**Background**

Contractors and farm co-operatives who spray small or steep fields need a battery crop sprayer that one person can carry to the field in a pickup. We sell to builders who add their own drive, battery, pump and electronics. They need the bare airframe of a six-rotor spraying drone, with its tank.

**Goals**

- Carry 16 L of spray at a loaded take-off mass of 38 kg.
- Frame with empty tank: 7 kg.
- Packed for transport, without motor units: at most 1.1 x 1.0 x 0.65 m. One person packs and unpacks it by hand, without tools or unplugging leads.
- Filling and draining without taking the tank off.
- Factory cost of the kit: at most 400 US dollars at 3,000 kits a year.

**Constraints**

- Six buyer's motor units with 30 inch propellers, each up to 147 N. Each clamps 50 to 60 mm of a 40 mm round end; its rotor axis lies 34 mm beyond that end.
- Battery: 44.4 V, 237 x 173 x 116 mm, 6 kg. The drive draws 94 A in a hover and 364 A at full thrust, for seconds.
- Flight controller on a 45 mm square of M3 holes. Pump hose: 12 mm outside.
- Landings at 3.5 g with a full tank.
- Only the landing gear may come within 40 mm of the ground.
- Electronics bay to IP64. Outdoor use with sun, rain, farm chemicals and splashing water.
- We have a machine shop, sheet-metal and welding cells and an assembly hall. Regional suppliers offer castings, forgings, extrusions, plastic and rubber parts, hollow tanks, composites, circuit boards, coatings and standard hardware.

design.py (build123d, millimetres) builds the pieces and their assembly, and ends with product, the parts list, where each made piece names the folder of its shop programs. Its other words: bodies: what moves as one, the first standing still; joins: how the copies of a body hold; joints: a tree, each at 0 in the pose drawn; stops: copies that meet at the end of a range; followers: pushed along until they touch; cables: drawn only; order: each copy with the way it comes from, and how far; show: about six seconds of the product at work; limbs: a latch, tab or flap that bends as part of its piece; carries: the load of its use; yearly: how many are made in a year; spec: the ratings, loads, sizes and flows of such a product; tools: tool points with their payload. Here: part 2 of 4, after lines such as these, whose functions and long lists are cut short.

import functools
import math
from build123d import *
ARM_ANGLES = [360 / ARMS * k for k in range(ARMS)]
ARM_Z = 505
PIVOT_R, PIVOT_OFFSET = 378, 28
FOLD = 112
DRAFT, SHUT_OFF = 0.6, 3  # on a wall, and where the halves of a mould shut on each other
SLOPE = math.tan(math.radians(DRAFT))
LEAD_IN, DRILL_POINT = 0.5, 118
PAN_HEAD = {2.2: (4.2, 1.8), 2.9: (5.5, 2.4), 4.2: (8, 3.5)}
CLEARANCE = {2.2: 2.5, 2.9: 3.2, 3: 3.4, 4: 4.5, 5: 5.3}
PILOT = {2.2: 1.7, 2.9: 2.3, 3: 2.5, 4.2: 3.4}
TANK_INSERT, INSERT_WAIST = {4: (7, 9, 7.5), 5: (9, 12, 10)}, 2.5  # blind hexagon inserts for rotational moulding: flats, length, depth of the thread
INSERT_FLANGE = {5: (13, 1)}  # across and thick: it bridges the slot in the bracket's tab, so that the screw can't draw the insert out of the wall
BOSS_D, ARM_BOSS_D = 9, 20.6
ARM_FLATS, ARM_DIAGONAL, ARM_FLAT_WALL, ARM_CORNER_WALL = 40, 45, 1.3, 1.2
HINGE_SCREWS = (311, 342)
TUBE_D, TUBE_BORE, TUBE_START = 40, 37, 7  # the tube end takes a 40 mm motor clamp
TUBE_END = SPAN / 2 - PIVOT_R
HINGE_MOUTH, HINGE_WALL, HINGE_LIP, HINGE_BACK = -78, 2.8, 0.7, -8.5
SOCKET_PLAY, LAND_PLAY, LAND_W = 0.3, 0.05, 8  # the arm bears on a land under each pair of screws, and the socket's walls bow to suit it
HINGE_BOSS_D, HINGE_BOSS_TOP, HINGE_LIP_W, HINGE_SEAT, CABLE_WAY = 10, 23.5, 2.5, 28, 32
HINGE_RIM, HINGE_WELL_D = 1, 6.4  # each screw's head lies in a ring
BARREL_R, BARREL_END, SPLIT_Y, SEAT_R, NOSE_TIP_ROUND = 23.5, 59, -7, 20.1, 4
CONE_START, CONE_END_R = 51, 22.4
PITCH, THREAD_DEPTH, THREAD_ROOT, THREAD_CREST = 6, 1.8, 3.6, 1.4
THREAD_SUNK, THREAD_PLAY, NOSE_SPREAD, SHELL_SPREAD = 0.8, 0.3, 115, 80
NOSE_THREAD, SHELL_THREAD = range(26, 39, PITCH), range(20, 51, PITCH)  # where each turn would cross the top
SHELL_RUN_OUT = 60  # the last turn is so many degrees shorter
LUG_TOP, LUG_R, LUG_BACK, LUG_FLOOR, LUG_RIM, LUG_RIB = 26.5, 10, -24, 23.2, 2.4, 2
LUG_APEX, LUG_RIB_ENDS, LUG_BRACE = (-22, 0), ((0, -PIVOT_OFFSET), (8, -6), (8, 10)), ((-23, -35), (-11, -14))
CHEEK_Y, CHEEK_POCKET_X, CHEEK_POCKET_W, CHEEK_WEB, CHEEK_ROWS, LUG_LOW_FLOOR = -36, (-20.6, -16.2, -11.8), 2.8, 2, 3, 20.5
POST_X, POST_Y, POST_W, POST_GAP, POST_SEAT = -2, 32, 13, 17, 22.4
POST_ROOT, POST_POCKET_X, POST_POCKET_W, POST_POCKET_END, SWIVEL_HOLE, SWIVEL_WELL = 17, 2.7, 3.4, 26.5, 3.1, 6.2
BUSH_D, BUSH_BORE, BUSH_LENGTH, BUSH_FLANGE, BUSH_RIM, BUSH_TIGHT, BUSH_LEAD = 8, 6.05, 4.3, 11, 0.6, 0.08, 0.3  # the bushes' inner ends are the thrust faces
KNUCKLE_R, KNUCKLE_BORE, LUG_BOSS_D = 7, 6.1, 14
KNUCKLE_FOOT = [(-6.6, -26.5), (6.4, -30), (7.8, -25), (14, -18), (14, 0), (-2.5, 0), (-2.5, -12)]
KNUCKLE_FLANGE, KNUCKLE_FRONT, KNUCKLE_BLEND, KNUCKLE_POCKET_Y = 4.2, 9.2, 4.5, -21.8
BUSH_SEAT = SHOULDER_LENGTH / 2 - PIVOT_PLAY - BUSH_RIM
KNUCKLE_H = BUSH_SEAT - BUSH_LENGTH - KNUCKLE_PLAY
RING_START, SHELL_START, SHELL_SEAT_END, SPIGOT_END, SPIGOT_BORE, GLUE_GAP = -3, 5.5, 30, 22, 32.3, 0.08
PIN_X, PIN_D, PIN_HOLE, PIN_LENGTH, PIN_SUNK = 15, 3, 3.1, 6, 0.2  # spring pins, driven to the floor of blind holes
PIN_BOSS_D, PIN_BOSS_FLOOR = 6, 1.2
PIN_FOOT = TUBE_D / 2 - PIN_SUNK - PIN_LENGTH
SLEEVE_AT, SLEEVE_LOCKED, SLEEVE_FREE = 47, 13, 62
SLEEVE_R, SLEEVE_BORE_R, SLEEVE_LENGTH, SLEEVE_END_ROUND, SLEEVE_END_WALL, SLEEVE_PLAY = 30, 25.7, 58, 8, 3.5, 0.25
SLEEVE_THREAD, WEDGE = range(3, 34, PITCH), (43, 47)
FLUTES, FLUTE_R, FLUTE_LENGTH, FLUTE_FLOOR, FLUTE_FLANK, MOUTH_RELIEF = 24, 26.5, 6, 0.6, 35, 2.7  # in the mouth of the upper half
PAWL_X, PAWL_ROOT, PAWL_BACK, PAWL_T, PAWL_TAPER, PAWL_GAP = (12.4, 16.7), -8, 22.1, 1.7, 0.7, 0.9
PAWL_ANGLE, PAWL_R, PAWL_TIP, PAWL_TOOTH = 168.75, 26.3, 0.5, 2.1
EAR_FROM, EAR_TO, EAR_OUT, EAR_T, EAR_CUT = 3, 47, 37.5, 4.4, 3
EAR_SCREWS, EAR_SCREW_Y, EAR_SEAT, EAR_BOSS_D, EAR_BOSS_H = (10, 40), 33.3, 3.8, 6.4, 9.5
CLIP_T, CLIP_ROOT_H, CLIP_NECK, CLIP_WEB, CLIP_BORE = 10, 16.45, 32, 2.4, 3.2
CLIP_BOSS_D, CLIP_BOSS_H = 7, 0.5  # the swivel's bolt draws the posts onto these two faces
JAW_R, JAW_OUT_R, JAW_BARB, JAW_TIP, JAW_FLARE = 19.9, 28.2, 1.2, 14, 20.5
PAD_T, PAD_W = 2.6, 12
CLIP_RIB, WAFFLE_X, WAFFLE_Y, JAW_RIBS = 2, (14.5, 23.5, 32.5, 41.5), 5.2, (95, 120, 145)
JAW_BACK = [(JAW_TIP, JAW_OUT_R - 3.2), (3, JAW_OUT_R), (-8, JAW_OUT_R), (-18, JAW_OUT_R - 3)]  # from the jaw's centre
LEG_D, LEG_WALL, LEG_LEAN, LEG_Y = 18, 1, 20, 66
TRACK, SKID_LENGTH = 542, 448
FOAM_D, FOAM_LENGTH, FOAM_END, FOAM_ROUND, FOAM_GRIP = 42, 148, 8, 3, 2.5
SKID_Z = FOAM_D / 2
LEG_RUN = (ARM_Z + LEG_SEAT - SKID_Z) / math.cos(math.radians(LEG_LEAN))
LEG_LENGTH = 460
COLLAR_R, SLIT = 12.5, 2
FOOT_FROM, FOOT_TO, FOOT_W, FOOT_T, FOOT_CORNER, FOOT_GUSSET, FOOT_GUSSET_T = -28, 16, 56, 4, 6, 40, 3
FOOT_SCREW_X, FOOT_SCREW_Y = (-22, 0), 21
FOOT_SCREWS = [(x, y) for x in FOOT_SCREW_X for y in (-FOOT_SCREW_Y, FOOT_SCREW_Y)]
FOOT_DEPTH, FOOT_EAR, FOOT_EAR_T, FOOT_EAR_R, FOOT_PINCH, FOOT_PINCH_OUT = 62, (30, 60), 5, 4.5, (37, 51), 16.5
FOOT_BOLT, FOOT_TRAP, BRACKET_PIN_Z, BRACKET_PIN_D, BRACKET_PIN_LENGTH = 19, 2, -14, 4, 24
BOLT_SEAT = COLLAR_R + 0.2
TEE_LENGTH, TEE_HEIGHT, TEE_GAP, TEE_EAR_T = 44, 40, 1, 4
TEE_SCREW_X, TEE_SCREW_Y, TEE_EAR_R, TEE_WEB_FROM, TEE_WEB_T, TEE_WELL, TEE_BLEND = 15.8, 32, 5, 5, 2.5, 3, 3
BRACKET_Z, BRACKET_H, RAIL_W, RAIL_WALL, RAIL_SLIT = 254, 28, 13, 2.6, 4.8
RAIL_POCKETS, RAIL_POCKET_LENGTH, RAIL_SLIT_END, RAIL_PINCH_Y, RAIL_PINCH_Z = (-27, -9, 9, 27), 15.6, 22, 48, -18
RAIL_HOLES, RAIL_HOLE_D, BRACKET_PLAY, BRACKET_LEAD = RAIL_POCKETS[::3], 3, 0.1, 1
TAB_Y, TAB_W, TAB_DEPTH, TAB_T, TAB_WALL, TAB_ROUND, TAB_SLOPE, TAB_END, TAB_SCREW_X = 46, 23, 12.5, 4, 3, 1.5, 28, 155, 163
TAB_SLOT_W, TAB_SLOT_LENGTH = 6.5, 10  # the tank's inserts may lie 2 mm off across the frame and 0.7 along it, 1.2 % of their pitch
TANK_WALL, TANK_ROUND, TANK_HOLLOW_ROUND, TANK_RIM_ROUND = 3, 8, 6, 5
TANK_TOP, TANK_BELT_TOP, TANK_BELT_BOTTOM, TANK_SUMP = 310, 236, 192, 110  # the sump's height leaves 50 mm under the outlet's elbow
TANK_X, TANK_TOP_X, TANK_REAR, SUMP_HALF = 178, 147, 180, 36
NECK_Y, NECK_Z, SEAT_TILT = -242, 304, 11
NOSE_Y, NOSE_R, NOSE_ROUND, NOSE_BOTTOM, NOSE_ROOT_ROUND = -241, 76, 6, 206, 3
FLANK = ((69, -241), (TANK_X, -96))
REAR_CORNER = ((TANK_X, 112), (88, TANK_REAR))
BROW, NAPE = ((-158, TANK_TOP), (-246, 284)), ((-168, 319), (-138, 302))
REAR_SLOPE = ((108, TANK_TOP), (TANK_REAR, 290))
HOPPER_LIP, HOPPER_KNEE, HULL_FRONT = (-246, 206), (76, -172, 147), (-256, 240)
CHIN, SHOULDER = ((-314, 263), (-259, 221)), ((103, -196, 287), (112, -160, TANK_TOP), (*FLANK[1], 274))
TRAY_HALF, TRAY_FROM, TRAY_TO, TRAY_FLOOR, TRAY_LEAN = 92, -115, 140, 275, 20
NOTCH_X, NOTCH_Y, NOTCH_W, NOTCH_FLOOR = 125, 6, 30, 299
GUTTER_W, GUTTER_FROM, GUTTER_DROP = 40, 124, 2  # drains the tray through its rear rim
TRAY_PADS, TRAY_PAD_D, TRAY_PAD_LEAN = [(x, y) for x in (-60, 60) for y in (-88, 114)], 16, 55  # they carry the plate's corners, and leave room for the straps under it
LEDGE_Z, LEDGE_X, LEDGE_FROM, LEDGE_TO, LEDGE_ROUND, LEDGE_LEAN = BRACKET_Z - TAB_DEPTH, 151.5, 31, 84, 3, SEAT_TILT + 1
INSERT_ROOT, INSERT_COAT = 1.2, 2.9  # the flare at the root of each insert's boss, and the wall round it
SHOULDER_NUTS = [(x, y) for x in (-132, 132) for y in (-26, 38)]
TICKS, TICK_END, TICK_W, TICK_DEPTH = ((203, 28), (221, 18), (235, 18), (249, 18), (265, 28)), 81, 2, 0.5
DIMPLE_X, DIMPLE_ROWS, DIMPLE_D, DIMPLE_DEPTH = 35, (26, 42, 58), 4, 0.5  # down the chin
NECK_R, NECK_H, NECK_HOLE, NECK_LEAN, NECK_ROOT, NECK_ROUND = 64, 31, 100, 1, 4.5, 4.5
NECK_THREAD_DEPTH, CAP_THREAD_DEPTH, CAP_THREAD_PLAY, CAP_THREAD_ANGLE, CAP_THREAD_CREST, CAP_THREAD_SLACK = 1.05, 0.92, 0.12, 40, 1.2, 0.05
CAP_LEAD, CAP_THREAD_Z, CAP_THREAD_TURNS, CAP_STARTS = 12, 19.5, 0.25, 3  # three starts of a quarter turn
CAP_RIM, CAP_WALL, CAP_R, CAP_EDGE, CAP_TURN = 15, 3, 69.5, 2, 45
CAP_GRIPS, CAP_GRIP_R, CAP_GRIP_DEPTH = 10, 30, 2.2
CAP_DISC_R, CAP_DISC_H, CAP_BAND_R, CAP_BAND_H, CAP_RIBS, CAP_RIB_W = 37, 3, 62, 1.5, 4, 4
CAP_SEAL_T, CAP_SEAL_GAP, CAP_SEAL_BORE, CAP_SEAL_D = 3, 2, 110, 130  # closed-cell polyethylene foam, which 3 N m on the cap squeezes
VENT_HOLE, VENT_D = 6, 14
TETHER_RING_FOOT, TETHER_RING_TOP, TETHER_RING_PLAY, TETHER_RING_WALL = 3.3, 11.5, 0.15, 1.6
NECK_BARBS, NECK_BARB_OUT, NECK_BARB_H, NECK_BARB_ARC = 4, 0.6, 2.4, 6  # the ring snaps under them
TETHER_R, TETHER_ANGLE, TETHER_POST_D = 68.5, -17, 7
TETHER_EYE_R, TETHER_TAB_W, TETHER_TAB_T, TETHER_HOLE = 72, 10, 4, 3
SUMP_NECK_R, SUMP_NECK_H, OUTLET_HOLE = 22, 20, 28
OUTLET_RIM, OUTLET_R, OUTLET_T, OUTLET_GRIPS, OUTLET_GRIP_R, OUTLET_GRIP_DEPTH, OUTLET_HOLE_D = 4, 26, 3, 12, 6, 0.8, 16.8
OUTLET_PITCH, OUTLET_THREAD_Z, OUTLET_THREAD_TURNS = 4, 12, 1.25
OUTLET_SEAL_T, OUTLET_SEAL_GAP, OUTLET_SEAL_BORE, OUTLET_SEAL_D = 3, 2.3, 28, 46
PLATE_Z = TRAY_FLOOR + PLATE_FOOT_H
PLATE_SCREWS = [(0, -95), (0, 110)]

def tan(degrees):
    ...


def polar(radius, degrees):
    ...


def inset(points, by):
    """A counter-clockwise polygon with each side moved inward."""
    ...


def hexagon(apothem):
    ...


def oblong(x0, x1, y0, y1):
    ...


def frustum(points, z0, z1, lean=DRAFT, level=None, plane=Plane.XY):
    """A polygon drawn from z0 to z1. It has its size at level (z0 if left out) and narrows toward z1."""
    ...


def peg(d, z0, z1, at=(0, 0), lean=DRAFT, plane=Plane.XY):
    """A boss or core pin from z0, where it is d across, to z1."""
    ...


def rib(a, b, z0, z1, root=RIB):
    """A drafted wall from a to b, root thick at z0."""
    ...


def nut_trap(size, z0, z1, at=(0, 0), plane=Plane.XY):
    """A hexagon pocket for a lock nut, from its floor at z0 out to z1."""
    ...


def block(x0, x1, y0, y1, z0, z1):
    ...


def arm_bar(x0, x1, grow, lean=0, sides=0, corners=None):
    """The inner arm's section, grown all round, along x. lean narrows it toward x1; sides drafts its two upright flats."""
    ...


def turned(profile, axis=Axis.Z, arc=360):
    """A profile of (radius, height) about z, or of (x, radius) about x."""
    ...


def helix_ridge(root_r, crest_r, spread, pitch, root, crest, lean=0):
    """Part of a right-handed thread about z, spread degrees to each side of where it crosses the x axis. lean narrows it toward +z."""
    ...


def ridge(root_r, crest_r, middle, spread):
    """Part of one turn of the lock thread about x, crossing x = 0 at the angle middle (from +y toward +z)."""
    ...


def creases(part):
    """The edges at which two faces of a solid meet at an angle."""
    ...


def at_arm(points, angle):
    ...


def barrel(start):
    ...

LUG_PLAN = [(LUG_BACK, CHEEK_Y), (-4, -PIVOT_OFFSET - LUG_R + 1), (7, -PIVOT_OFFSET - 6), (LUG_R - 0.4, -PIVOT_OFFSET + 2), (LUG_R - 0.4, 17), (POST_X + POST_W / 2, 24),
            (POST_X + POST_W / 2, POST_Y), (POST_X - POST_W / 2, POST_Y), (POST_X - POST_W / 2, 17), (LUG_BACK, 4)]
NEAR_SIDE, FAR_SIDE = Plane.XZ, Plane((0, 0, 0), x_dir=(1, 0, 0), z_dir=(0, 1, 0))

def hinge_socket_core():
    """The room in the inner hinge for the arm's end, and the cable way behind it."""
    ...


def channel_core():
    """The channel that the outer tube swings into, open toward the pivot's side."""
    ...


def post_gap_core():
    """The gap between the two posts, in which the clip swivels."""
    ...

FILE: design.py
def cheek_pockets():
    """The pockets in the cheek under the upper lug; they run in as far as the socket."""
    pitch = (2 * LUG_LOW_FLOOR + CHEEK_WEB) / CHEEK_ROWS
    rows = [(k * pitch - LUG_LOW_FLOOR, (k + 1) * pitch - LUG_LOW_FLOOR - CHEEK_WEB) for k in range(CHEEK_ROWS // 2, CHEEK_ROWS)]
    return [frustum(oblong(x - CHEEK_POCKET_W / 2, x + CHEEK_POCKET_W / 2, *row), 2 - CHEEK_Y, ARM_FLATS / 4, plane=NEAR_SIDE) for x in CHEEK_POCKET_X for row in rows]


def hinge_lug():
    """The upper lug with its cheek and its post for the clip."""
    pivot, swivel = (0, -PIVOT_OFFSET), (POST_X, POST_Y)
    plan = inset(LUG_PLAN[:5] + LUG_PLAN[-2:], LUG_RIM)
    with BuildPart() as pocket:
        add([frustum(plan, LUG_TOP, LUG_FLOOR, 2), frustum(plan, LUG_TOP, LUG_LOW_FLOOR, 2) & block(LUG_BACK, LUG_R, 0, POST_ROOT, 0, LUG_TOP)])
        add([rib(*ends, LUG_LOW_FLOOR, LUG_TOP + 1, LUG_RIB) for ends in (LUG_BRACE, *[(LUG_APEX, end) for end in LUG_RIB_ENDS])] + [peg(LUG_BOSS_D, LUG_LOW_FLOOR, LUG_TOP + 1, pivot)], mode=Mode.SUBTRACT)
        add([frustum(oblong(x - POST_POCKET_W / 2, x + POST_POCKET_W / 2, POST_ROOT, POST_POCKET_END), LUG_TOP, LUG_LOW_FLOOR, 2) for x in (POST_X - POST_POCKET_X, POST_X + POST_POCKET_X)])
    with BuildPart() as lug:
        add([frustum(LUG_PLAN, 0, LUG_TOP, level=POST_GAP), peg(2 * LUG_R, POST_GAP, LUG_TOP, pivot), peg(POST_W - 0.1, POST_GAP, LUG_TOP, swivel)])
        add([post_gap_core(), pocket.part, *cheek_pockets()], mode=Mode.SUBTRACT)
    return lug.part


def nose_tip_core():
    """What rounds the two corners of the nose's tip."""
    with BuildPart() as core:
        with BuildSketch(Plane.XY.offset(-BARREL_R)):
            Polygon(*oblong(BARREL_END - NOSE_TIP_ROUND, BARREL_END + 1, SPLIT_Y - 1, SPLIT_Y + NOSE_TIP_ROUND), align=None)
            with Locations((BARREL_END - NOSE_TIP_ROUND, SPLIT_Y + NOSE_TIP_ROUND)):
                Circle(NOSE_TIP_ROUND, mode=Mode.SUBTRACT)
        extrude(amount=2 * BARREL_R)
    return core.part


def inner_hinge_blank():
    """The inner hinge as moulded."""
    pivot, swivel = (0, -PIVOT_OFFSET), (POST_X, POST_Y)
    screws = [(Rot(turn, 0, 0), (r - PIVOT_R, 0)) for r in HINGE_SCREWS for turn in (0, 90, 180, 270)]
    with BuildPart() as nose:
        add(barrel(HINGE_BACK - 1))
        add([Pos(x - PITCH / 4, 0, 0) * ridge(BARREL_R - THREAD_SUNK, BARREL_R + THREAD_DEPTH, 0, NOSE_SPREAD) for x in NOSE_THREAD])
        split(bisect_by=FAR_SIDE.offset(SPLIT_Y))
        add(nose_tip_core(), mode=Mode.SUBTRACT)
    with BuildPart() as hinge:
        add(hinge_lug())
        mirror(about=Plane.XY)
        # Socket, with a lip at its mouth and a boss for each screw
        add(arm_bar(HINGE_MOUTH, HINGE_BACK, SOCKET_PLAY + HINGE_WALL, sides=DRAFT))
        add(arm_bar(HINGE_MOUTH, HINGE_MOUTH + HINGE_LIP_W, SOCKET_PLAY + HINGE_WALL + HINGE_LIP, sides=DRAFT))
        add([side * peg(HINGE_BOSS_D, ARM_FLATS / 2 + 1, HINGE_BOSS_TOP + HINGE_RIM, at, 5) for side, at in screws])
        add(nose.part)
        add(channel_core(), mode=Mode.SUBTRACT)
        add(hinge_socket_core(), mode=Mode.SUBTRACT)
        holes = [side * peg(CLEARANCE[3], ARM_FLATS / 2 - 1, HINGE_BOSS_TOP, at, 0) for side, at in screws]
        holes += [side * peg(HINGE_WELL_D, HINGE_BOSS_TOP, HINGE_BOSS_TOP + HINGE_RIM, at, -2) for side, at in screws]
        holes += [peg(BUSH_D - LEAD_IN, -LUG_TOP, LUG_TOP, pivot, 0), peg(SWIVEL_HOLE, -LUG_TOP, LUG_TOP, swivel, 0)]
        holes += [peg(BUSH_FLANGE + 0.3, side * BUSH_SEAT, side * LUG_TOP, pivot, -2) for side in (1, -1)]
        holes += [peg(SWIVEL_WELL, POST_SEAT, LUG_TOP, swivel, -2), nut_trap(3, -POST_SEAT, -LUG_TOP, swivel)]
        add(holes, mode=Mode.SUBTRACT)
    return hinge.part


def make_inner_hinge():
    with BuildPart() as hinge:
        add(inner_hinge_blank())
        add(peg(BUSH_D, -LUG_TOP, LUG_TOP, (0, -PIVOT_OFFSET), 0), mode=Mode.SUBTRACT)
    return hinge.part


def make_pivot_bush():
    with BuildPart() as bush:
        Cylinder(BUSH_FLANGE / 2, BUSH_RIM, align=(Align.CENTER, Align.CENTER, Align.MIN))
        Cylinder((BUSH_D + BUSH_TIGHT) / 2, BUSH_LENGTH, align=(Align.CENTER, Align.CENTER, Align.MAX))
        chamfer(bush.edges().sort_by(Axis.Z)[0], BUSH_LEAD)
        Hole(BUSH_BORE / 2)
    return bush.part


def tube_seat_core():
    """The room for the tube inside the shell."""
    return peg(TUBE_D + 2 * GLUE_GAP, TUBE_START, SHELL_SEAT_END, lean=0, plane=Plane.YZ) + peg(TUBE_D + 2 * GLUE_GAP, SHELL_SEAT_END, 2 * BARREL_END, lean=-DRAFT, plane=Plane.YZ)


def spigot_core(end):
    """The bore of the spigot, from the pins to one of its ends."""
    bosses = [peg(PIN_BOSS_D, side * (PIN_FOOT - PIN_BOSS_FLOOR), side * TUBE_D / 2, (PIN_X, 0), 0) for side in (1, -1)]
    return peg(SPIGOT_BORE, PIN_X, end, lean=-DRAFT, plane=Plane.YZ) - bosses


def knuckle_foot():
    """What carries the knuckle. Its front clears the locked sleeve, and is blended into the shell."""
    blend = (KNUCKLE_FRONT + KNUCKLE_BLEND, BARREL_R)
    with BuildPart() as foot:
        with BuildSketch():
            with BuildLine():
                front = Polyline(blend, (blend[0], 0), (-LUG_R, 0), (-LUG_R, TUBE_D), (KNUCKLE_FRONT - 1, TUBE_D), (KNUCKLE_FRONT, BARREL_R + KNUCKLE_BLEND))
                RadiusArc(front @ 1, blend, -KNUCKLE_BLEND)
            make_face()
        revolve(axis=Axis.X)
        add(frustum(KNUCKLE_FOOT, 0, KNUCKLE_H - LEAD_IN), mode=Mode.INTERSECT)
        split(bisect_by=FAR_SIDE.offset(SPLIT_Y), keep=Keep.BOTTOM)
        mirror(about=Plane.XY)
    return foot.part


def knuckle_pocket():
    """The pocket between the flanges of the knuckle's foot, cored from behind."""
    half = KNUCKLE_H - LEAD_IN - KNUCKLE_FLANGE
    return frustum(oblong(KNUCKLE_POCKET_Y, SPLIT_Y, -half, half), -LUG_R, SHELL_START, level=0, plane=Plane.YZ)


def pawl_notch():
    """The notch in the shell that the pawl stands in."""
    sides = frustum(oblong(PAWL_X[0] - PAWL_GAP, PAWL_X[1] + PAWL_GAP, -SLEEVE_R, 0), PAWL_ROOT, BARREL_R, -SHUT_OFF)
    return sides & frustum(oblong(0, BARREL_END, -TUBE_D, PAWL_GAP - PAWL_BACK), PAWL_ROOT, BARREL_R, -DRAFT)


def pawl_width(z0, z1):
    """The room between the pawl's two sides, which are drafted away from its root."""
    return frustum(oblong(*PAWL_X, -SLEEVE_R, 0), z0, z1, SHUT_OFF, PAWL_ROOT)


def tooth_side(radius, tip, depth):
    """A tooth of the detent on the x axis: two corners at its root, and the two of its tip between them."""
    root = tip / 2 + depth * tan(FLUTE_FLANK)
    return [(radius - depth, -root), (radius, -tip / 2), (radius, tip / 2), (radius - depth, root)]


PAWL_TOOTH_SIDE = at_arm(tooth_side(PAWL_R, PAWL_TIP, PAWL_TOOTH), PAWL_ANGLE)


def pawl():
    """An upright, tapered leaf beside the shell, with a tooth at its tip."""
    top, inside = PAWL_TOOTH_SIDE[0][1], PAWL_GAP + LEAD_IN - PAWL_BACK
    with BuildPart() as leaf:
        with BuildSketch(Plane.YZ.offset(PAWL_X[0])):
            Polygon((inside, PAWL_ROOT), (-PAWL_BACK, PAWL_ROOT), (-PAWL_BACK - PAWL_TAPER, top), *PAWL_TOOTH_SIDE,
                    (-PAWL_BACK - PAWL_T, PAWL_ROOT), (inside, PAWL_ROOT - 1.5 * PAWL_T), align=None)
        extrude(amount=PAWL_X[1] - PAWL_X[0])
        add(pawl_width(PAWL_ROOT, BARREL_R) + pawl_width(PAWL_ROOT, -BARREL_R), mode=Mode.INTERSECT)
    return leaf.part


def outer_hinge_blank():
    """The outer hinge as moulded."""
    pivot, spigot = (0, -PIVOT_OFFSET), TUBE_BORE / 2 - GLUE_GAP
    with BuildPart() as hinge:
        # The threaded shell that completes the nose, and its pawl
        add(barrel(SHELL_START))
        for x in SHELL_THREAD:
            back = SHELL_RUN_OUT / 2 if x == SHELL_THREAD[-1] else 0
            add(Pos(x + PITCH * (90 - back) / 360, 0, 0) * ridge(BARREL_R - THREAD_SUNK, BARREL_R + THREAD_DEPTH, 180 - back, SHELL_SPREAD - back))
        split(bisect_by=FAR_SIDE.offset(SPLIT_Y), keep=Keep.BOTTOM)
        add([block(RING_START, LUG_R + LEAD_IN, -BARREL_R, 0, side * (KNUCKLE_H - LEAD_IN), side * BARREL_R) for side in (1, -1)] + [pawl_notch()], mode=Mode.SUBTRACT)
        add(pawl())
        # Knuckle on its foot, with a lead-in at each end
        add(knuckle_foot())
        for side in (1, -1):
            z = side * (KNUCKLE_H - LEAD_IN)
            add([peg(2 * KNUCKLE_R, 0, z, pivot), peg(2 * KNUCKLE_R - LEAD_IN, z, side * KNUCKLE_H, pivot, 60)])
            add([peg(KNUCKLE_BORE - 0.2, side * KNUCKLE_H, 0, pivot), peg(KNUCKLE_BORE + 2 * LEAD_IN, side * KNUCKLE_H, side * (KNUCKLE_H - 1), pivot, 45)], mode=Mode.SUBTRACT)
        add([knuckle_pocket(), tube_seat_core()], mode=Mode.SUBTRACT)
        # Ring, and the spigot that the tube is bonded to
        ring = turned([(RING_START, 0), (RING_START, TUBE_D / 2 - (TUBE_START - RING_START) * SLOPE), (TUBE_START, TUBE_D / 2), (TUBE_START, spigot), (SPIGOT_END - LEAD_IN, spigot),
                       (SPIGOT_END, spigot - LEAD_IN), (SPIGOT_END, 0)], Axis.X)
        add([ring & frustum(oblong(RING_START, BARREL_END, -TUBE_D, TUBE_D), 0, z) for z in (TUBE_D, -TUBE_D)])
        add([spigot_core(RING_START), spigot_core(SPIGOT_END)], mode=Mode.SUBTRACT)
        add([peg(PIN_D, side * PIN_FOOT, side * TUBE_D / 2, (PIN_X, 0), 0) for side in (1, -1)], mode=Mode.SUBTRACT)
    return hinge.part


def make_outer_hinge():
    with BuildPart() as hinge:
        add(outer_hinge_blank())
        add(peg(KNUCKLE_BORE, -KNUCKLE_H, KNUCKLE_H, (0, -PIVOT_OFFSET), 0), mode=Mode.SUBTRACT)
    return hinge.part


def make_outer_tube():
    with BuildPart() as tube:
        with BuildSketch(Plane.YZ.offset(TUBE_START)):
            Circle(TUBE_D / 2)
            Circle(TUBE_BORE / 2, mode=Mode.SUBTRACT)
        extrude(amount=TUBE_END - TUBE_START)
        add(peg(PIN_HOLE, -TUBE_D, TUBE_D, (PIN_X, 0), 0), mode=Mode.SUBTRACT)
    return tube.part


def cone_r(x):
    """The barrel's radius under this place of the locked sleeve."""
    return BARREL_R + (CONE_END_R - BARREL_R) * (x + SLEEVE_LOCKED - CONE_START) / (BARREL_END - CONE_START)


SLEEVE_SCREWS = [(x, side * EAR_SCREW_Y) for x in EAR_SCREWS for side in (1, -1)]


def sleeve_half(mouth, turns):
    """Half a lock sleeve, lying on its joint face: the profile of its mouth, and the place and root radius of each turn of its thread."""
    collar, inner_end = TUBE_D / 2 + SLEEVE_PLAY, SLEEVE_LENGTH - SLEEVE_END_WALL
    with BuildPart() as half:
        with BuildSketch() as section:
            Polygon(*mouth, (WEDGE[0] - 0.3, SLEEVE_BORE_R), (WEDGE[0], cone_r(WEDGE[0])), (WEDGE[1], cone_r(WEDGE[1])),
                    (WEDGE[1] + 0.3, SLEEVE_BORE_R), (inner_end - 3, SLEEVE_BORE_R), (inner_end - 0.3, SLEEVE_BORE_R - 2.7), (inner_end, collar), (SLEEVE_LENGTH, collar),
                    (SLEEVE_LENGTH - 0.3, SLEEVE_R), (0.3, SLEEVE_R), align=None)
            fillet(section.vertices().group_by(Axis.Y)[-1].sort_by(Axis.X)[-1], SLEEVE_END_ROUND)
        revolve(axis=Axis.X, revolution_arc=180)
        add([Pos(x, 0, 0) * ridge(root + THREAD_PLAY, BARREL_R + THREAD_PLAY, 90, 95) for x, root in turns])
        for side in (0, 180):
            ear = [(EAR_FROM, SLEEVE_R - 2), (EAR_TO, SLEEVE_R - 2), (EAR_TO, EAR_OUT - EAR_CUT), (EAR_TO - EAR_CUT, EAR_OUT), (EAR_FROM + EAR_CUT, EAR_OUT), (EAR_FROM, EAR_OUT - EAR_CUT)]
            add(frustum([(x, -y) for x, y in ear[::-1]] if side else ear, 0, EAR_T, 1))
        split(bisect_by=Plane.XY)
        split(bisect_by=Plane.YZ)
    return half.part


def make_upper_sleeve():
    mouth = [(0, SLEEVE_BORE_R + LEAD_IN), (LEAD_IN, SLEEVE_BORE_R + FLUTE_LENGTH * SLOPE), (FLUTE_LENGTH, SLEEVE_BORE_R)]
    flute = frustum(tooth_side(FLUTE_R, FLUTE_FLOOR, 1), -1, FLUTE_LENGTH, level=MOUTH_RELIEF, plane=Plane.YZ)
    with BuildPart() as half:
        add(sleeve_half(mouth, [(x + PITCH / 2, SLEEVE_BORE_R) for x in SLEEVE_THREAD[1:]]))
        add([Rot((k + 0.5) * 180 / FLUTES, 0, 0) * flute for k in range(FLUTES)], mode=Mode.SUBTRACT)
        add([peg(PAN_HEAD[2.9][0] + 0.4, EAR_SEAT, SLEEVE_R, at, -1) for at in SLEEVE_SCREWS], mode=Mode.SUBTRACT)
        add([peg(CLEARANCE[2.9], EAR_SEAT, 0, at, -DRAFT) for at in SLEEVE_SCREWS], mode=Mode.SUBTRACT)
    return half.part


def make_lower_sleeve():
    """Its mouth is relieved, and passes over the pawl."""
    mouth = [(0, FLUTE_R), (MOUTH_RELIEF, FLUTE_R), (MOUTH_RELIEF + 0.1, SLEEVE_BORE_R)]
    with BuildPart() as half:
        add(sleeve_half(mouth, [(SLEEVE_THREAD[0], FLUTE_R), *[(x, SLEEVE_BORE_R) for x in SLEEVE_THREAD[1:]]]))
        add([peg(EAR_BOSS_D, 0, EAR_BOSS_H, at, 1) for at in SLEEVE_SCREWS])
        add([peg(PILOT[2.9] + EAR_BOSS_H * SLOPE, 0, EAR_BOSS_H, at) for at in SLEEVE_SCREWS], mode=Mode.SUBTRACT)
    return half.part


def folded(angle):
    """Where an outer arm lies, folded on the inner arm that points along angle."""
    return Rot(0, 0, angle) * Pos(PIVOT_R, -PIVOT_OFFSET, ARM_Z) * Rot(0, 0, -FOLD) * Pos(0, PIVOT_OFFSET, 0)


CLIP_ANGLE = ARM_ANGLES[1] - FOLD + 90
CLIP_REACH = -(folded(ARM_ANGLES[1]).inverse() * Pos(PIVOT_R + POST_X, POST_Y, ARM_Z)).position.Y


def jaw_opening(grow, z, lean):
    """The room for the tube in a jaw, with its throat and its flared mouth, from the middle plane to z."""
    throat, flare = TUBE_D / 2 - JAW_BARB + grow, JAW_FLARE + grow
    barb, tip = CLIP_REACH + math.sqrt((JAW_R + grow) ** 2 - throat ** 2), CLIP_REACH + JAW_TIP + 1
    return peg(2 * (JAW_R + grow), 0, z, (CLIP_REACH, 0), lean) + frustum([(CLIP_REACH, -throat), (barb, -throat), (tip, -flare), (tip, flare), (barb, throat), (CLIP_REACH, throat)], 0, z, lean)

def make_stowage_clip():
    """Lies flat: x from the swivel to the jaw, y up."""
    face, centre = CLIP_T / 2, (CLIP_REACH, 0)
    upper = [(CLIP_REACH + x, y) for x, y in JAW_BACK] + [(CLIP_NECK, CLIP_ROOT_H), (0, CLIP_ROOT_H)]
    outline = upper + [(x, -y) for x, y in upper[::-1]]
    with BuildPart() as pockets:
        add(frustum(inset(outline, CLIP_RIB), face, CLIP_WEB / 2, 2) & frustum(oblong(face, CLIP_REACH + JAW_TIP / 2, -TUBE_D, TUBE_D), face, 0, 2))
        add(peg(2 * (JAW_R + PAD_T + CLIP_RIB), face, 0, centre, -2), mode=Mode.SUBTRACT)
        add([rib((x, -TUBE_D), (x, TUBE_D), 0, face, CLIP_RIB) for x in WAFFLE_X] + [rib((0, y), (CLIP_REACH, y), 0, face, CLIP_RIB) for y in (-WAFFLE_Y, WAFFLE_Y)]
            + [rib(centre, Vector(centre) + Vector(polar(TUBE_D, side * angle)), 0, face, CLIP_RIB) for angle in JAW_RIBS for side in (1, -1)], mode=Mode.SUBTRACT)
    with BuildPart() as clip:
        add(frustum(outline, 0, face))
        add([jaw_opening(PAD_T, face, -DRAFT), pockets.part], mode=Mode.SUBTRACT)
        mirror(about=Plane.XY)
        add(peg(CLIP_T - 0.1, -CLIP_ROOT_H + 0.1, CLIP_ROOT_H - 0.1, lean=0, plane=Plane.XZ))
        add([peg(CLIP_BOSS_D + 2, side * (CLIP_ROOT_H - LEAD_IN), side * (CLIP_ROOT_H + CLIP_BOSS_H), lean=45, plane=Plane.XZ) for side in (1, -1)])
        add(peg(CLIP_BORE, -POST_GAP, POST_GAP, lean=0, plane=Plane.XZ), mode=Mode.SUBTRACT)
    return clip.part


def make_clip_pad():
    """The rubber lining of the jaw: it gives as the tube passes the throat."""
    with BuildPart() as pad:
        add(jaw_opening(PAD_T, PAD_W / 2, 0))
        add(jaw_opening(0, PAD_W / 2, 0), mode=Mode.SUBTRACT)
        split(bisect_by=Plane.YZ.offset(CLIP_REACH + JAW_TIP - 1), keep=Keep.BOTTOM)
        mirror(about=Plane.XY)
    return pad.part


# ---- Landing gear
DOWN_THE_LEG = Plane((0, 0, 0), x_dir=(math.cos(math.radians(LEG_LEAN)), 0, math.sin(math.radians(LEG_LEAN))), z_dir=(math.sin(math.radians(LEG_LEAN)), 0, -math.cos(math.radians(LEG_LEAN))))
LEG_STOP = LEG_RUN - LEG_LENGTH - LEG_D / 2
FOOT_PINCH_SPOTS = [DOWN_THE_LEG.from_local_coords((FOOT_PINCH_OUT, 0, depth)) for depth in FOOT_PINCH]
FOOT_BOLT_SPOT, FOOT_PINCH_SEAT = DOWN_THE_LEG.z_dir * FOOT_BOLT, SLIT / 2 + FOOT_EAR_T - FOOT_TRAP
BRACKET_RUN = (BRACKET_Z - SKID_Z) / math.cos(math.radians(LEG_LEAN))
LEG_HOLES = [(CLEARANCE[3], LEG_RUN - FOOT_BOLT - LEG_D / 2), (BRACKET_PIN_D, BRACKET_RUN + BRACKET_PIN_Z - LEG_D / 2)]


def leg_socket_core():
    """The cored bore, with its mouth, the shoulder that the leg stops on, and the slit."""
    slit = frustum(oblong(0, 2 * COLLAR_R, -SLIT / 2, SLIT / 2), FOOT_DEPTH + 1, FOOT_EAR[0] - 1, plane=DOWN_THE_LEG)
    bore = peg(LEG_D - 0.1, FOOT_DEPTH + 1, LEG_STOP, plane=DOWN_THE_LEG) + peg(LEG_D - 2 * LEG_WALL, LEG_STOP, -COLLAR_R / 2, plane=DOWN_THE_LEG)
    return bore + peg(LEG_D - 1, FOOT_DEPTH - 2, FOOT_DEPTH + 1, lean=-25, plane=DOWN_THE_LEG) + slit


def leg_socket_blank():
    """The leg socket as moulded. It hangs under z = 0; the leg leans out toward +x. Both sides have nut traps, so that the heads can face away from the next leg."""
    (top, bottom), root, tip = FOOT_EAR, LEG_D / 2 - 1, FOOT_PINCH_OUT + FOOT_EAR_R
    ear = [(p.X, p.Z) for p in (DOWN_THE_LEG.from_local_coords((out, 0, depth)) for out, depth in ((root, top), (root, bottom), (tip, bottom - 3), (tip, top + 2)))]
    with BuildPart() as socket:
        with BuildSketch():
            with Locations(((FOOT_FROM + FOOT_TO) / 2, 0)):
                RectangleRounded(FOOT_TO - FOOT_FROM, FOOT_W, FOOT_CORNER)
        extrude(amount=-2 * FOOT_T)
        add(frustum(oblong(FOOT_FROM + LEAD_IN, FOOT_TO - LEAD_IN, -FOOT_T, FOOT_T), 0, FOOT_W, level=FOOT_SCREW_Y, plane=Plane.XZ), mode=Mode.INTERSECT)
        mirror(about=Plane.XZ)
        add(peg(2 * COLLAR_R, -COLLAR_R / 2, FOOT_DEPTH, lean=0, plane=DOWN_THE_LEG))
        for side in (1, -1):
            add(frustum(ear, 0, side * (SLIT / 2 + FOOT_EAR_T), 2, plane=Plane.XZ))
            add(frustum([(FOOT_FROM + 2, -1), (-1, -FOOT_GUSSET), (-1, -1)], 0, side * FOOT_GUSSET_T / 2, 2, plane=Plane.XZ))
            add(peg(BOSS_D + 1, 0, side * (BOLT_SEAT + FOOT_TRAP), (FOOT_BOLT_SPOT.X, FOOT_BOLT_SPOT.Z), 2, Plane.XZ))
        split(bisect_by=Plane.XY, keep=Keep.BOTTOM)
        add(leg_socket_core(), mode=Mode.SUBTRACT)
        for p, seat in [(FOOT_BOLT_SPOT, BOLT_SEAT)] + [(p, FOOT_PINCH_SEAT) for p in FOOT_PINCH_SPOTS]:
            add([peg(CLEARANCE[3], -seat, seat, (p.X, p.Z), 0, Plane.XZ)] + [nut_trap(3, side * seat, side * (seat + FOOT_TRAP), (p.X, p.Z), Plane.XZ) for side in (1, -1)], mode=Mode.SUBTRACT)
    return socket.part


def make_leg_socket():
    with BuildPart() as socket:
        add(leg_socket_blank())
        add([peg(LEG_D, FOOT_DEPTH, LEG_STOP, lean=0, plane=DOWN_THE_LEG), peg(LEG_D, LEG_STOP, LEG_STOP - LEG_WALL, lean=DRILL_POINT / 2, plane=DOWN_THE_LEG)], mode=Mode.SUBTRACT)
        with Locations(*FOOT_SCREWS):
            Hole(CLEARANCE[4] / 2, FOOT_T + 1)
    return socket.part


def make_leg():
    with BuildPart() as leg:
        with BuildSketch():
            Circle(LEG_D / 2)
            Circle(LEG_D / 2 - LEG_WALL, mode=Mode.SUBTRACT)
        extrude(amount=LEG_LENGTH)
        add([peg(d, -LEG_D, LEG_D, (0, z), 0, Plane.XZ) for d, z in LEG_HOLES], mode=Mode.SUBTRACT)
    return leg.part


def make_skid():
    with BuildPart() as skid:
        with BuildSketch(Plane.YZ):
            Circle(LEG_D / 2)
            Circle(LEG_D / 2 - LEG_WALL, mode=Mode.SUBTRACT)
        extrude(amount=SKID_LENGTH / 2, both=True)
        add([peg(CLEARANCE[3], -LEG_D, LEG_D, (x, 0), 0) for x in (-LEG_Y, LEG_Y)], mode=Mode.SUBTRACT)
    return skid.part


TEE_SCREWS = [(-TEE_SCREW_X, TEE_SCREW_Y), (TEE_SCREW_X, TEE_SCREW_Y)]
TEE_SEAT = TEE_GAP / 2 + TEE_EAR_T


def make_tee_half():
    """One of two like halves: the skid runs along x, the leg along y."""
    with BuildPart() as tee:
        add([peg(2 * COLLAR_R, -TEE_LENGTH / 2, TEE_LENGTH / 2, lean=0, plane=Plane.YZ), peg(2 * COLLAR_R - 0.4, 0, -TEE_HEIGHT, lean=0, plane=Plane.XZ)])
        fillet(tee.edges().filter_by(GeomType.BSPLINE), TEE_BLEND)
        add(frustum(oblong(-TEE_SCREW_X, TEE_SCREW_X, TEE_WEB_FROM, TEE_SCREW_Y), 0, TEE_GAP / 2 + TEE_WEB_T, 2))
        add([peg(2 * TEE_EAR_R, 0, TEE_SEAT + TEE_WELL, at, 1) for at in TEE_SCREWS] + [peg(BOSS_D, LEG_D / 2, BOLT_SEAT, lean=2)])
        split(bisect_by=Plane.XY.offset(TEE_GAP / 2))
        add([peg(LEG_D, -TEE_LENGTH, TEE_LENGTH, lean=0, plane=Plane.YZ), peg(LEG_D, 1 - TEE_WEB_FROM, -TEE_HEIGHT - 1, lean=0, plane=Plane.XZ)], mode=Mode.SUBTRACT)
        add([peg(CLEARANCE[3], 0, COLLAR_R + 1, at, 0) for at in TEE_SCREWS + [(0, 0)]] + [nut_trap(3, TEE_SEAT, COLLAR_R, at) for at in TEE_SCREWS], mode=Mode.SUBTRACT)
    return tee.part


def make_skid_foam():
    with BuildPart() as foam:
        Cylinder(FOAM_D / 2, FOAM_LENGTH, align=(Align.CENTER, Align.CENTER, Align.MIN))
        fillet(foam.edges().filter_by(GeomType.CIRCLE), FOAM_ROUND)
        Cylinder((LEG_D - FOAM_GRIP) / 2, FOAM_LENGTH - FOAM_END, align=(Align.CENTER, Align.CENTER, Align.MIN), mode=Mode.SUBTRACT)
    return foam.part


BRACKET_X = TRACK / 2 - BRACKET_RUN * math.sin(math.radians(LEG_LEAN))
LEVEL = Plane(Rot(0, LEG_LEAN, 0))
TAB_FLOOR, BRACKET_ABOVE = TAB_T - TAB_DEPTH, 2 * BRACKET_H / 3


def across_legs(x, z):
    """How far out from the plane of the legs a place of the frame lies, z over the bracket's top."""
    return LEVEL.from_local_coords((x - BRACKET_X, 0, z)).X


def tab_pocket(y):
    """The room between a tab's two walls, the slope on which they run out toward the tank, and the slot for the screw."""
    half, tip = TAB_W / 2 - TAB_WALL, across_legs(TAB_END, -TAB_DEPTH) - 1
    slope = Plane(LEVEL.from_local_coords((TAB_SCREW_X - BRACKET_X, 0, 0)), z_dir=LEVEL.z_dir.rotate(Axis.Y, -TAB_SLOPE))
    with BuildPart() as run_out:
        add(frustum(oblong(tip, -RAIL_W, y - TAB_W / 2 - 1, y + TAB_W / 2 + 1), BRACKET_ABOVE, -BRACKET_H, SHUT_OFF, TAB_FLOOR))
        split(bisect_by=slope)
    with BuildPart() as pocket:
        add(frustum(oblong(tip, -RAIL_W / 2, y - half, y + half), BRACKET_ABOVE, -BRACKET_H, level=TAB_FLOOR))
        split(bisect_by=LEVEL.offset(TAB_FLOOR))
        fillet(pocket.faces().sort_by(Axis.X)[-1].edges().sort_by(Axis.Z)[:-1], TAB_ROUND)
        with BuildSketch(Plane.XY.offset(TAB_FLOOR - 2 * TAB_DEPTH)):
            with Locations((across_legs(TAB_SCREW_X, TAB_FLOOR - TAB_T / 2), y)):
                SlotOverall(TAB_SLOT_LENGTH - LEAD_IN, TAB_SLOT_W - LEAD_IN)
        extrude(amount=BRACKET_H + BRACKET_ABOVE, taper=-DRAFT)
        add(run_out.part)
    return pocket.part


def bracket_blank():
    """The tank bracket as moulded. z runs up the legs; the top is level when they lean. The inner end of each pin lies free in a slit."""
    tip, inner = across_legs(TAB_END, -TAB_DEPTH), RAIL_W / 2 - RAIL_WALL
    with BuildPart() as tabs:
        add([frustum(oblong(tip, 0, y - TAB_W / 2, y + TAB_W / 2), BRACKET_ABOVE, -BRACKET_H, level=-TAB_DEPTH) for y in (-TAB_Y, TAB_Y)])
        fillet(tabs.edges().filter_by(lambda edge: edge.length > BRACKET_H and edge.center().X < tip + 1), TAB_ROUND)
        split(bisect_by=LEVEL.offset(-TAB_DEPTH))
    with BuildPart() as bracket:
        add([peg(2 * COLLAR_R + 0.6, BRACKET_ABOVE, -BRACKET_H, (0, y)) for y in (-LEG_Y, LEG_Y)])
        add(frustum(oblong(-RAIL_W / 2, RAIL_W / 2, -LEG_Y, LEG_Y), BRACKET_ABOVE, -BRACKET_H, level=RAIL_PINCH_Z))
        add(tabs.part)
        fillet([edge for edge in bracket.edges(Select.NEW) if edge.center().Z < BRACKET_ABOVE - 1], TAB_ROUND)
        split(bisect_by=LEVEL, keep=Keep.BOTTOM)
        add([frustum(oblong(-inner, inner, y - RAIL_POCKET_LENGTH / 2, y + RAIL_POCKET_LENGTH / 2), BRACKET_ABOVE, RAIL_WALL - BRACKET_H, level=0) for y in RAIL_POCKETS], mode=Mode.SUBTRACT)
        for side in (1, -1):
            add([peg(LEG_D - 0.1, BRACKET_ABOVE, -BRACKET_H, (0, side * LEG_Y)), tab_pocket(side * TAB_Y)], mode=Mode.SUBTRACT)
            add(frustum(oblong(-RAIL_SLIT / 2, RAIL_SLIT / 2, *sorted((side * RAIL_SLIT_END, side * LEG_Y))), BRACKET_ABOVE, -BRACKET_H - 1, level=-BRACKET_H), mode=Mode.SUBTRACT)
    return bracket.part


def make_tank_bracket():
    with BuildPart() as bracket:
        add(bracket_blank())
        for y in (-LEG_Y, LEG_Y):
            add([peg(LEG_D + BRACKET_PLAY, BRACKET_H, -BRACKET_H, (0, y), 0), peg(LEG_D + 2 * BRACKET_LEAD, -BRACKET_H, 2 * BRACKET_LEAD - BRACKET_H, (0, y), 45)], mode=Mode.SUBTRACT)
            add(peg(BRACKET_PIN_D, y, y + math.copysign(LEG_D, y), (0, BRACKET_PIN_Z), 0, Plane.XZ), mode=Mode.SUBTRACT)
        add([peg(CLEARANCE[3], -RAIL_W, RAIL_W, (y, RAIL_PINCH_Z), 0, Plane.YZ) for y in (-RAIL_PINCH_Y, RAIL_PINCH_Y)], mode=Mode.SUBTRACT)
        add([peg(RAIL_HOLE_D, 0, RAIL_W, (y, RAIL_PINCH_Z), 0, Plane.YZ) for y in RAIL_HOLES], mode=Mode.SUBTRACT)
    return bracket.part


# ---- Tank
def facet(a, b, c):
    """The plane through three points of the tank's right side, facing out of the tank."""
    normal = (Vector(b) - Vector(a)).cross(Vector(c) - Vector(a))
    return Plane(a, z_dir=normal * math.copysign(1, normal.dot(Vector(a) - Vector(0, 0, TANK_BELT_TOP - 20))))


def across(a, b):
    """The facet that runs straight across the tank through two points (y, z)."""
    return facet((0, *a), (0, *b), (1, *a))


NECK_SEAT, SUMP_SEAT = Plane(Pos(0, NECK_Y, NECK_Z) * Rot(SEAT_TILT, 0, 0)), Plane(Pos(0, 0, TANK_SUMP) * Rot(SEAT_TILT + 180, 0, 0))
SUMP_FRONT, SUMP_REAR = (tuple(SUMP_SEAT.from_local_coords((SUMP_HALF, y))) for y in (SUMP_HALF, -SUMP_HALF))
FLANK_WALL = facet((*FLANK[0], 0), (*FLANK[1], 0), (*FLANK[1], 1))
TANK_FACETS = [
    FLANK_WALL, facet((*REAR_CORNER[0], 0), (*REAR_CORNER[1], 0), (*REAR_CORNER[1], 1)),
    across(*BROW), across(*REAR_SLOPE), facet(*SHOULDER),
    facet((TANK_TOP_X, 0, TANK_TOP), (TANK_TOP_X, 1, TANK_TOP), (TANK_X, 0, TANK_BELT_TOP)),
    # The hopper
    SUMP_SEAT, facet((TANK_X, 0, TANK_BELT_BOTTOM), (TANK_X, 1, TANK_BELT_BOTTOM), SUMP_FRONT),
    facet((*FLANK[0], TANK_BELT_BOTTOM), (*FLANK[1], TANK_BELT_BOTTOM), HOPPER_KNEE), facet(HOPPER_KNEE, (*FLANK[1], TANK_BELT_BOTTOM), SUMP_FRONT),
    across(HULL_FRONT, HOPPER_LIP), across(HOPPER_LIP, HOPPER_KNEE[1:]), across(HOPPER_KNEE[1:], SUMP_FRONT[1:]), across((TANK_REAR, TANK_BELT_BOTTOM), SUMP_REAR[1:])]


def rounded(core, radius):
    return offset(core, radius, kind=Kind.ARC, mode=Mode.PRIVATE)


def ledge_core(front, rear):
    """The pocket over a ledge in the right side, less its rounding. Its front wall leans forward."""
    floor = LEDGE_Z + LEDGE_ROUND
    side = [(front + LEDGE_ROUND, floor), (rear - LEDGE_ROUND, floor), (rear - LEDGE_ROUND, TANK_TOP), (front + LEDGE_ROUND - (TANK_TOP - floor) * tan(LEDGE_LEAN), TANK_TOP)]
    return frustum(side, LEDGE_X + LEDGE_ROUND, TANK_X + LEDGE_ROUND, 0, plane=Plane.YZ)


def tank_hollows(wall):
    """The battery tray and its gutter, the ledges for the brackets, and the strap notch in each shoulder."""
    r, top, both_sides = TANK_HOLLOW_ROUND, TANK_TOP + 15, lambda cores: [shape for core in cores for shape in (core, core.mirror(Plane.YZ))]
    tray = frustum(inset(oblong(-TRAY_HALF, TRAY_HALF, TRAY_FROM, TRAY_TO), r - 2), TRAY_FLOOR + r, top, -TRAY_LEAN)
    gutter = frustum(inset(oblong(-GUTTER_W / 2, GUTTER_W / 2, GUTTER_FROM, TANK_REAR + 20), r), TRAY_FLOOR - GUTTER_DROP + r, top, -TRAY_LEAN)
    notch = frustum(inset(oblong(NOTCH_X, TANK_X, NOTCH_Y - NOTCH_W / 2, NOTCH_Y + NOTCH_W / 2), r), NOTCH_FLOOR + r, top, -TRAY_LEAN)
    ledges = [ledge_core(-LEDGE_TO, -LEDGE_FROM), ledge_core(LEDGE_FROM, LEDGE_TO)]
    return rounded(tray, r + wall), rounded(gutter, r + wall), both_sides([rounded(core, LEDGE_ROUND + wall) for core in ledges]), both_sides([rounded(notch, r + wall)])


def neck_form(radius, high, wall):
    """A neck on z = 0, still shut, and wall smaller all round."""
    foot, top = radius - wall + wall * tan(NECK_LEAN), radius - wall - (high - wall) * tan(NECK_LEAN)
    edge = radius + NECK_ROOT + LEAD_IN
    with BuildPart() as neck:
        with BuildSketch(Plane.XZ) as section:
            Polygon((0, -wall - 1), (edge, -wall - 1), (edge, -wall), (foot, -wall), (top, high - wall), (0, high - wall), align=None)
            fillet(section.vertices().sort_by_distance((foot, -wall))[0], NECK_ROOT + wall)
            fillet(section.vertices().sort_by_distance((top, high - wall))[0], NECK_ROUND - wall)
        revolve(axis=Axis.Z)
    return neck.part


@functools.cache
def tank_form(wall=0.0):
    """The tank as a solid, wall smaller all round."""
    with BuildPart() as hull:
        add(block(TANK_ROUND - TANK_X, TANK_X - TANK_ROUND, NOSE_Y - NOSE_R, TANK_REAR - TANK_ROUND, 0, TANK_TOP - TANK_ROUND))
        for plane in TANK_FACETS:
            split(bisect_by=plane.offset(-TANK_ROUND), keep=Keep.BOTTOM)
        split(bisect_by=Plane.YZ)
        mirror(about=Plane.YZ)
    with BuildPart() as nose:
        with BuildSketch(Plane.XY.offset(NOSE_BOTTOM + NOSE_ROUND)):
            SlotCenterPoint((0, (NOSE_Y + NAPE[1][0]) / 2), (0, NOSE_Y), 2 * (NOSE_R - NOSE_ROUND))
        extrude(amount=NECK_Z + NECK_H - NOSE_BOTTOM)
        for plane in (NECK_SEAT, across(*CHIN), across(*NAPE), Plane.XZ.offset(-NAPE[1][0]).reverse()):
            split(bisect_by=plane.offset(-NOSE_ROUND), keep=Keep.BOTTOM)
    with BuildPart() as form:
        add(rounded(hull.part, TANK_ROUND - wall))
        for hollows in tank_hollows(wall):
            add(hollows, mode=Mode.SUBTRACT)
            fillet(creases(form.part), TANK_RIM_ROUND - wall)
        add(rounded(nose.part, NOSE_ROUND - wall))
        fillet([edge for edge in creases(form.part) if edge.center().Y < NAPE[1][0]], NOSE_ROOT_ROUND + wall)
        add([NECK_SEAT.location * neck_form(NECK_R, NECK_H, wall), SUMP_SEAT.location * neck_form(SUMP_NECK_R, SUMP_NECK_H, wall)])
        add([peg(TRAY_PAD_D - 2 * wall * tan(45 - TRAY_PAD_LEAN / 2), PLATE_Z - wall, TRAY_FLOOR - wall - 1, at, -TRAY_PAD_LEAN) for at in TRAY_PADS])
    return form.part


LEDGE_NUTS = [(x, y) for x in (-TAB_SCREW_X, TAB_SCREW_X) for y in (-TAB_Y, TAB_Y)]
LEDGE_INSERTS = [(*at, LEDGE_Z) for at in LEDGE_NUTS]
TOP_INSERTS = [(*at, z) for spots, z in ((PLATE_SCREWS, TRAY_FLOOR), (SHOULDER_NUTS, TANK_TOP)) for at in spots]
TANK_INSERTS = [(5, at) for at in LEDGE_INSERTS] + [(4, at) for at in TOP_INSERTS]


def insert_body(size):
    """The outside of an insert: a hexagon, with a waist that the wall flows into. A flange lies flush in the wall."""
    flats, length, _ = TANK_INSERT[size]
    waist = (-length + INSERT_WAIST) / 2, (-length - INSERT_WAIST) / 2
    body = frustum(hexagon(flats / 2), 0, waist[0], 0) + peg(flats - 2, *waist, lean=0) + frustum(hexagon(flats / 2), waist[1], -length, 0)
    if size in INSERT_FLANGE:
        d, thick = INSERT_FLANGE[size]
        body += peg(d, 0, -thick, lean=0)
    return body


def insert_boss(size):
    """The wall that closes round an insert."""
    flats, length, _ = TANK_INSERT[size]
    root = peg(flats + 2 * (TANK_WALL + INSERT_ROOT), -TANK_WALL, -TANK_WALL - 2 * INSERT_ROOT, lean=45)
    return rounded(frustum(hexagon(flats / 2 - LEAD_IN), 0, LEAD_IN - length, 0), INSERT_COAT + LEAD_IN) + root


def tank_marks():
    """The ticks of the scale, and the dimples on the chin."""
    flank = Plane((*FLANK[0], 0), x_dir=Vector(FLANK[1]) - Vector(FLANK[0]), z_dir=FLANK_WALL.z_dir)
    chin = Plane((0, *CHIN[0]), x_dir=(1, 0, 0), z_dir=across(*CHIN).z_dir)
    return ([flank.location * block(TICK_END - length, TICK_END, z - TICK_W / 2, z + TICK_W / 2, -TICK_DEPTH, 1) for z, length in TICKS]
            + [peg(DIMPLE_D, 0, -DIMPLE_DEPTH, (x, -y), 60, chin) for x in (-DIMPLE_X, DIMPLE_X) for y in DIMPLE_ROWS])


def thread_ridges(root_r, crest_r, z, turns, lead, starts):
    """The thread of a neck or a cap. The middle of its first start lies on the x axis, at z; its root is sunk into the wall that it stands on."""
    root_r += math.copysign(LEAD_IN, root_r - crest_r)
    start = helix_ridge(root_r, crest_r, 180 * turns, lead, CAP_THREAD_CREST + 2 * abs(crest_r - root_r) * tan(CAP_THREAD_ANGLE / 2), CAP_THREAD_CREST, NECK_LEAN)
    return [Pos(0, 0, z) * Rot(0, 0, 360 * k / starts) * start for k in range(starts)]


def neck_thread(radius, z, *helix):
    root_r = radius - z * tan(NECK_LEAN)
    return thread_ridges(root_r, root_r + NECK_THREAD_DEPTH, z, *helix)


def cap_bore(radius, z):
    """The radius inside a cap, z over the foot of its neck."""
    return radius + NECK_THREAD_DEPTH + CAP_THREAD_PLAY - z * tan(NECK_LEAN)


def cap_thread(radius, z, *helix):
    """It lies under the neck's thread, flank to flank."""
    z -= CAP_THREAD_CREST + (CAP_THREAD_DEPTH - CAP_THREAD_PLAY) * tan(CAP_THREAD_ANGLE / 2) + CAP_THREAD_SLACK
    return thread_ridges(cap_bore(radius, z), cap_bore(radius, z) - CAP_THREAD_DEPTH, z, *helix)


FILLER_THREAD, SUMP_THREAD = (NECK_R, CAP_THREAD_Z, CAP_THREAD_TURNS, CAP_LEAD, CAP_STARTS), (SUMP_NECK_R, OUTLET_THREAD_Z, OUTLET_THREAD_TURNS, OUTLET_PITCH, 1)
TANK_OPENINGS = [(NECK_SEAT, NECK_H, NECK_HOLE), (SUMP_SEAT, SUMP_NECK_H, OUTLET_HOLE)]


def neck_barbs():
    """Square below, and ramped above."""
    foot = TETHER_RING_TOP + TETHER_RING_PLAY
    root, tip = NECK_R - LEAD_IN, NECK_R + NECK_BARB_OUT
    barb = turned([(root, foot), (tip, foot), (tip, foot + LEAD_IN), (root, foot + NECK_BARB_H)], arc=NECK_BARB_ARC)
    return [NECK_SEAT.location * Rot(0, 0, (k + 0.5) * 360 / NECK_BARBS - NECK_BARB_ARC / 2) * barb for k in range(NECK_BARBS)]


def tank_outside():
    """What the mould forms: the shut tank with its two threads, its barbs and its marks."""
    with BuildPart() as tank:
        add(tank_form())
        add([seat.location * start for seat, sizes in ((NECK_SEAT, FILLER_THREAD), (SUMP_SEAT, SUMP_THREAD)) for start in neck_thread(*sizes)] + neck_barbs())
        add(tank_marks(), mode=Mode.SUBTRACT)
    return tank.part


def make_tank():
    with BuildPart() as tank:
        add(tank_outside())
        add(tank_form(TANK_WALL) - [Pos(at) * insert_boss(size) for size, at in TANK_INSERTS], mode=Mode.SUBTRACT)
        add([Pos(at) * insert_body(size) for size, at in TANK_INSERTS], mode=Mode.SUBTRACT)
        add([peg(d, high, high - 2 * TANK_WALL, lean=0, plane=seat) for seat, high, d in TANK_OPENINGS], mode=Mode.SUBTRACT)
    return tank.part


def make_tether_ring():
    """It springs over the neck's thread and barbs, and lies on its root. The post, on +x, and the eye on the cap take a clip-on tether, which is left off."""
    bore, post = NECK_R + TETHER_RING_PLAY, (TETHER_R, 0)
    with BuildPart() as ring:
        add([peg(2 * (bore + TETHER_RING_WALL), TETHER_RING_FOOT, TETHER_RING_TOP, lean=NECK_LEAN), peg(TETHER_POST_D, TETHER_RING_FOOT, TETHER_RING_TOP, post, NECK_LEAN)])
        add([peg(2 * bore, TETHER_RING_FOOT, TETHER_RING_TOP, lean=NECK_LEAN), peg(PILOT[2.9], TETHER_RING_FOOT, TETHER_RING_TOP, post, 0)], mode=Mode.SUBTRACT)
    return ring.part


CAP_INSIDE = NECK_H + CAP_SEAL_GAP
CAP_TOP = CAP_INSIDE + CAP_WALL


def make_filler_cap():
    """The tether's eye points along CAP_TURN."""
    closed, wall_r, mouth = Rot(0, 0, CAP_TURN), CAP_R - (CAP_TOP - CAP_RIM) * SLOPE, cap_bore(NECK_R, CAP_RIM)
    with BuildPart() as cap:
        add(turned([(VENT_HOLE / 2, CAP_INSIDE + CAP_DISC_H), (CAP_DISC_R - CAP_WALL - 1, CAP_INSIDE + CAP_DISC_H), (CAP_DISC_R - CAP_WALL, CAP_INSIDE), (cap_bore(NECK_R, CAP_INSIDE), CAP_INSIDE),
                    (cap_bore(NECK_R, CAP_RIM + LEAD_IN), CAP_RIM + LEAD_IN), (mouth + LEAD_IN, CAP_RIM), (CAP_R, CAP_RIM), (wall_r, CAP_TOP - CAP_EDGE),
                    (wall_r - CAP_EDGE - CAP_BAND_H, CAP_TOP + CAP_BAND_H), (CAP_BAND_R + 1, CAP_TOP + CAP_BAND_H), (CAP_BAND_R, CAP_TOP),
                    (CAP_DISC_R + 1, CAP_TOP), (CAP_DISC_R, CAP_TOP + CAP_DISC_H), (VENT_HOLE / 2, CAP_TOP + CAP_DISC_H)]))
        with PolarLocations(CAP_R + CAP_GRIP_R - CAP_GRIP_DEPTH, CAP_GRIPS, 180 / CAP_GRIPS):
            add(peg(2 * CAP_GRIP_R, CAP_RIM, CAP_TOP + CAP_DISC_H, lean=-DRAFT), mode=Mode.SUBTRACT)
        with PolarLocations(0, CAP_RIBS):
            add(rib((CAP_DISC_R - 1, 0), (mouth, 0), CAP_TOP - 1, CAP_TOP + CAP_DISC_H, CAP_RIB_W))
        add(closed * frustum(oblong(mouth + 1, TETHER_EYE_R + TETHER_TAB_T, -TETHER_TAB_W / 2, TETHER_TAB_W / 2), CAP_RIM, CAP_RIM + TETHER_TAB_T, 2))
        add(closed * peg(TETHER_HOLE, CAP_RIM, CAP_RIM + TETHER_TAB_T, (TETHER_EYE_R, 0), -1), mode=Mode.SUBTRACT)
        add([closed * start for start in cap_thread(*FILLER_THREAD)])
    return cap.part


def make_cap_seal():
    with BuildPart() as seal:
        with BuildSketch():
            Circle(CAP_SEAL_D / 2)
            Circle(CAP_SEAL_BORE / 2, mode=Mode.SUBTRACT)
        extrude(amount=CAP_SEAL_T)
    return seal.part


OUTLET_INSIDE = SUMP_NECK_H + OUTLET_SEAL_GAP
OUTLET_TOP = OUTLET_INSIDE + OUTLET_T


def make_outlet():
    """A cap with a hole for the elbow. It screws off to flush the sump."""
    wall_r, mouth = OUTLET_R - (OUTLET_TOP - OUTLET_RIM) * SLOPE, cap_bore(SUMP_NECK_R, OUTLET_RIM + LEAD_IN)
    with BuildPart() as outlet:
        add(turned([(OUTLET_HOLE_D / 2, OUTLET_TOP), (wall_r - 1, OUTLET_TOP), (wall_r, OUTLET_TOP - 1), (OUTLET_R, OUTLET_RIM), (mouth + LEAD_IN, OUTLET_RIM),
                    (mouth, OUTLET_RIM + LEAD_IN), (cap_bore(SUMP_NECK_R, OUTLET_INSIDE), OUTLET_INSIDE), (OUTLET_HOLE_D / 2, OUTLET_INSIDE)]))
        with PolarLocations(OUTLET_R + OUTLET_GRIP_R - OUTLET_GRIP_DEPTH, OUTLET_GRIPS, 180 / OUTLET_GRIPS):
            add(peg(2 * OUTLET_GRIP_R, OUTLET_RIM, OUTLET_TOP, lean=-DRAFT), mode=Mode.SUBTRACT)
        add(cap_thread(*SUMP_THREAD))
    return outlet.part


def make_outlet_seal():
    with BuildPart() as seal:
        with BuildSketch():
            Circle(OUTLET_SEAL_D / 2)
            Circle(OUTLET_SEAL_BORE / 2, mode=Mode.SUBTRACT)
        extrude(amount=OUTLET_SEAL_T)
    return seal.part
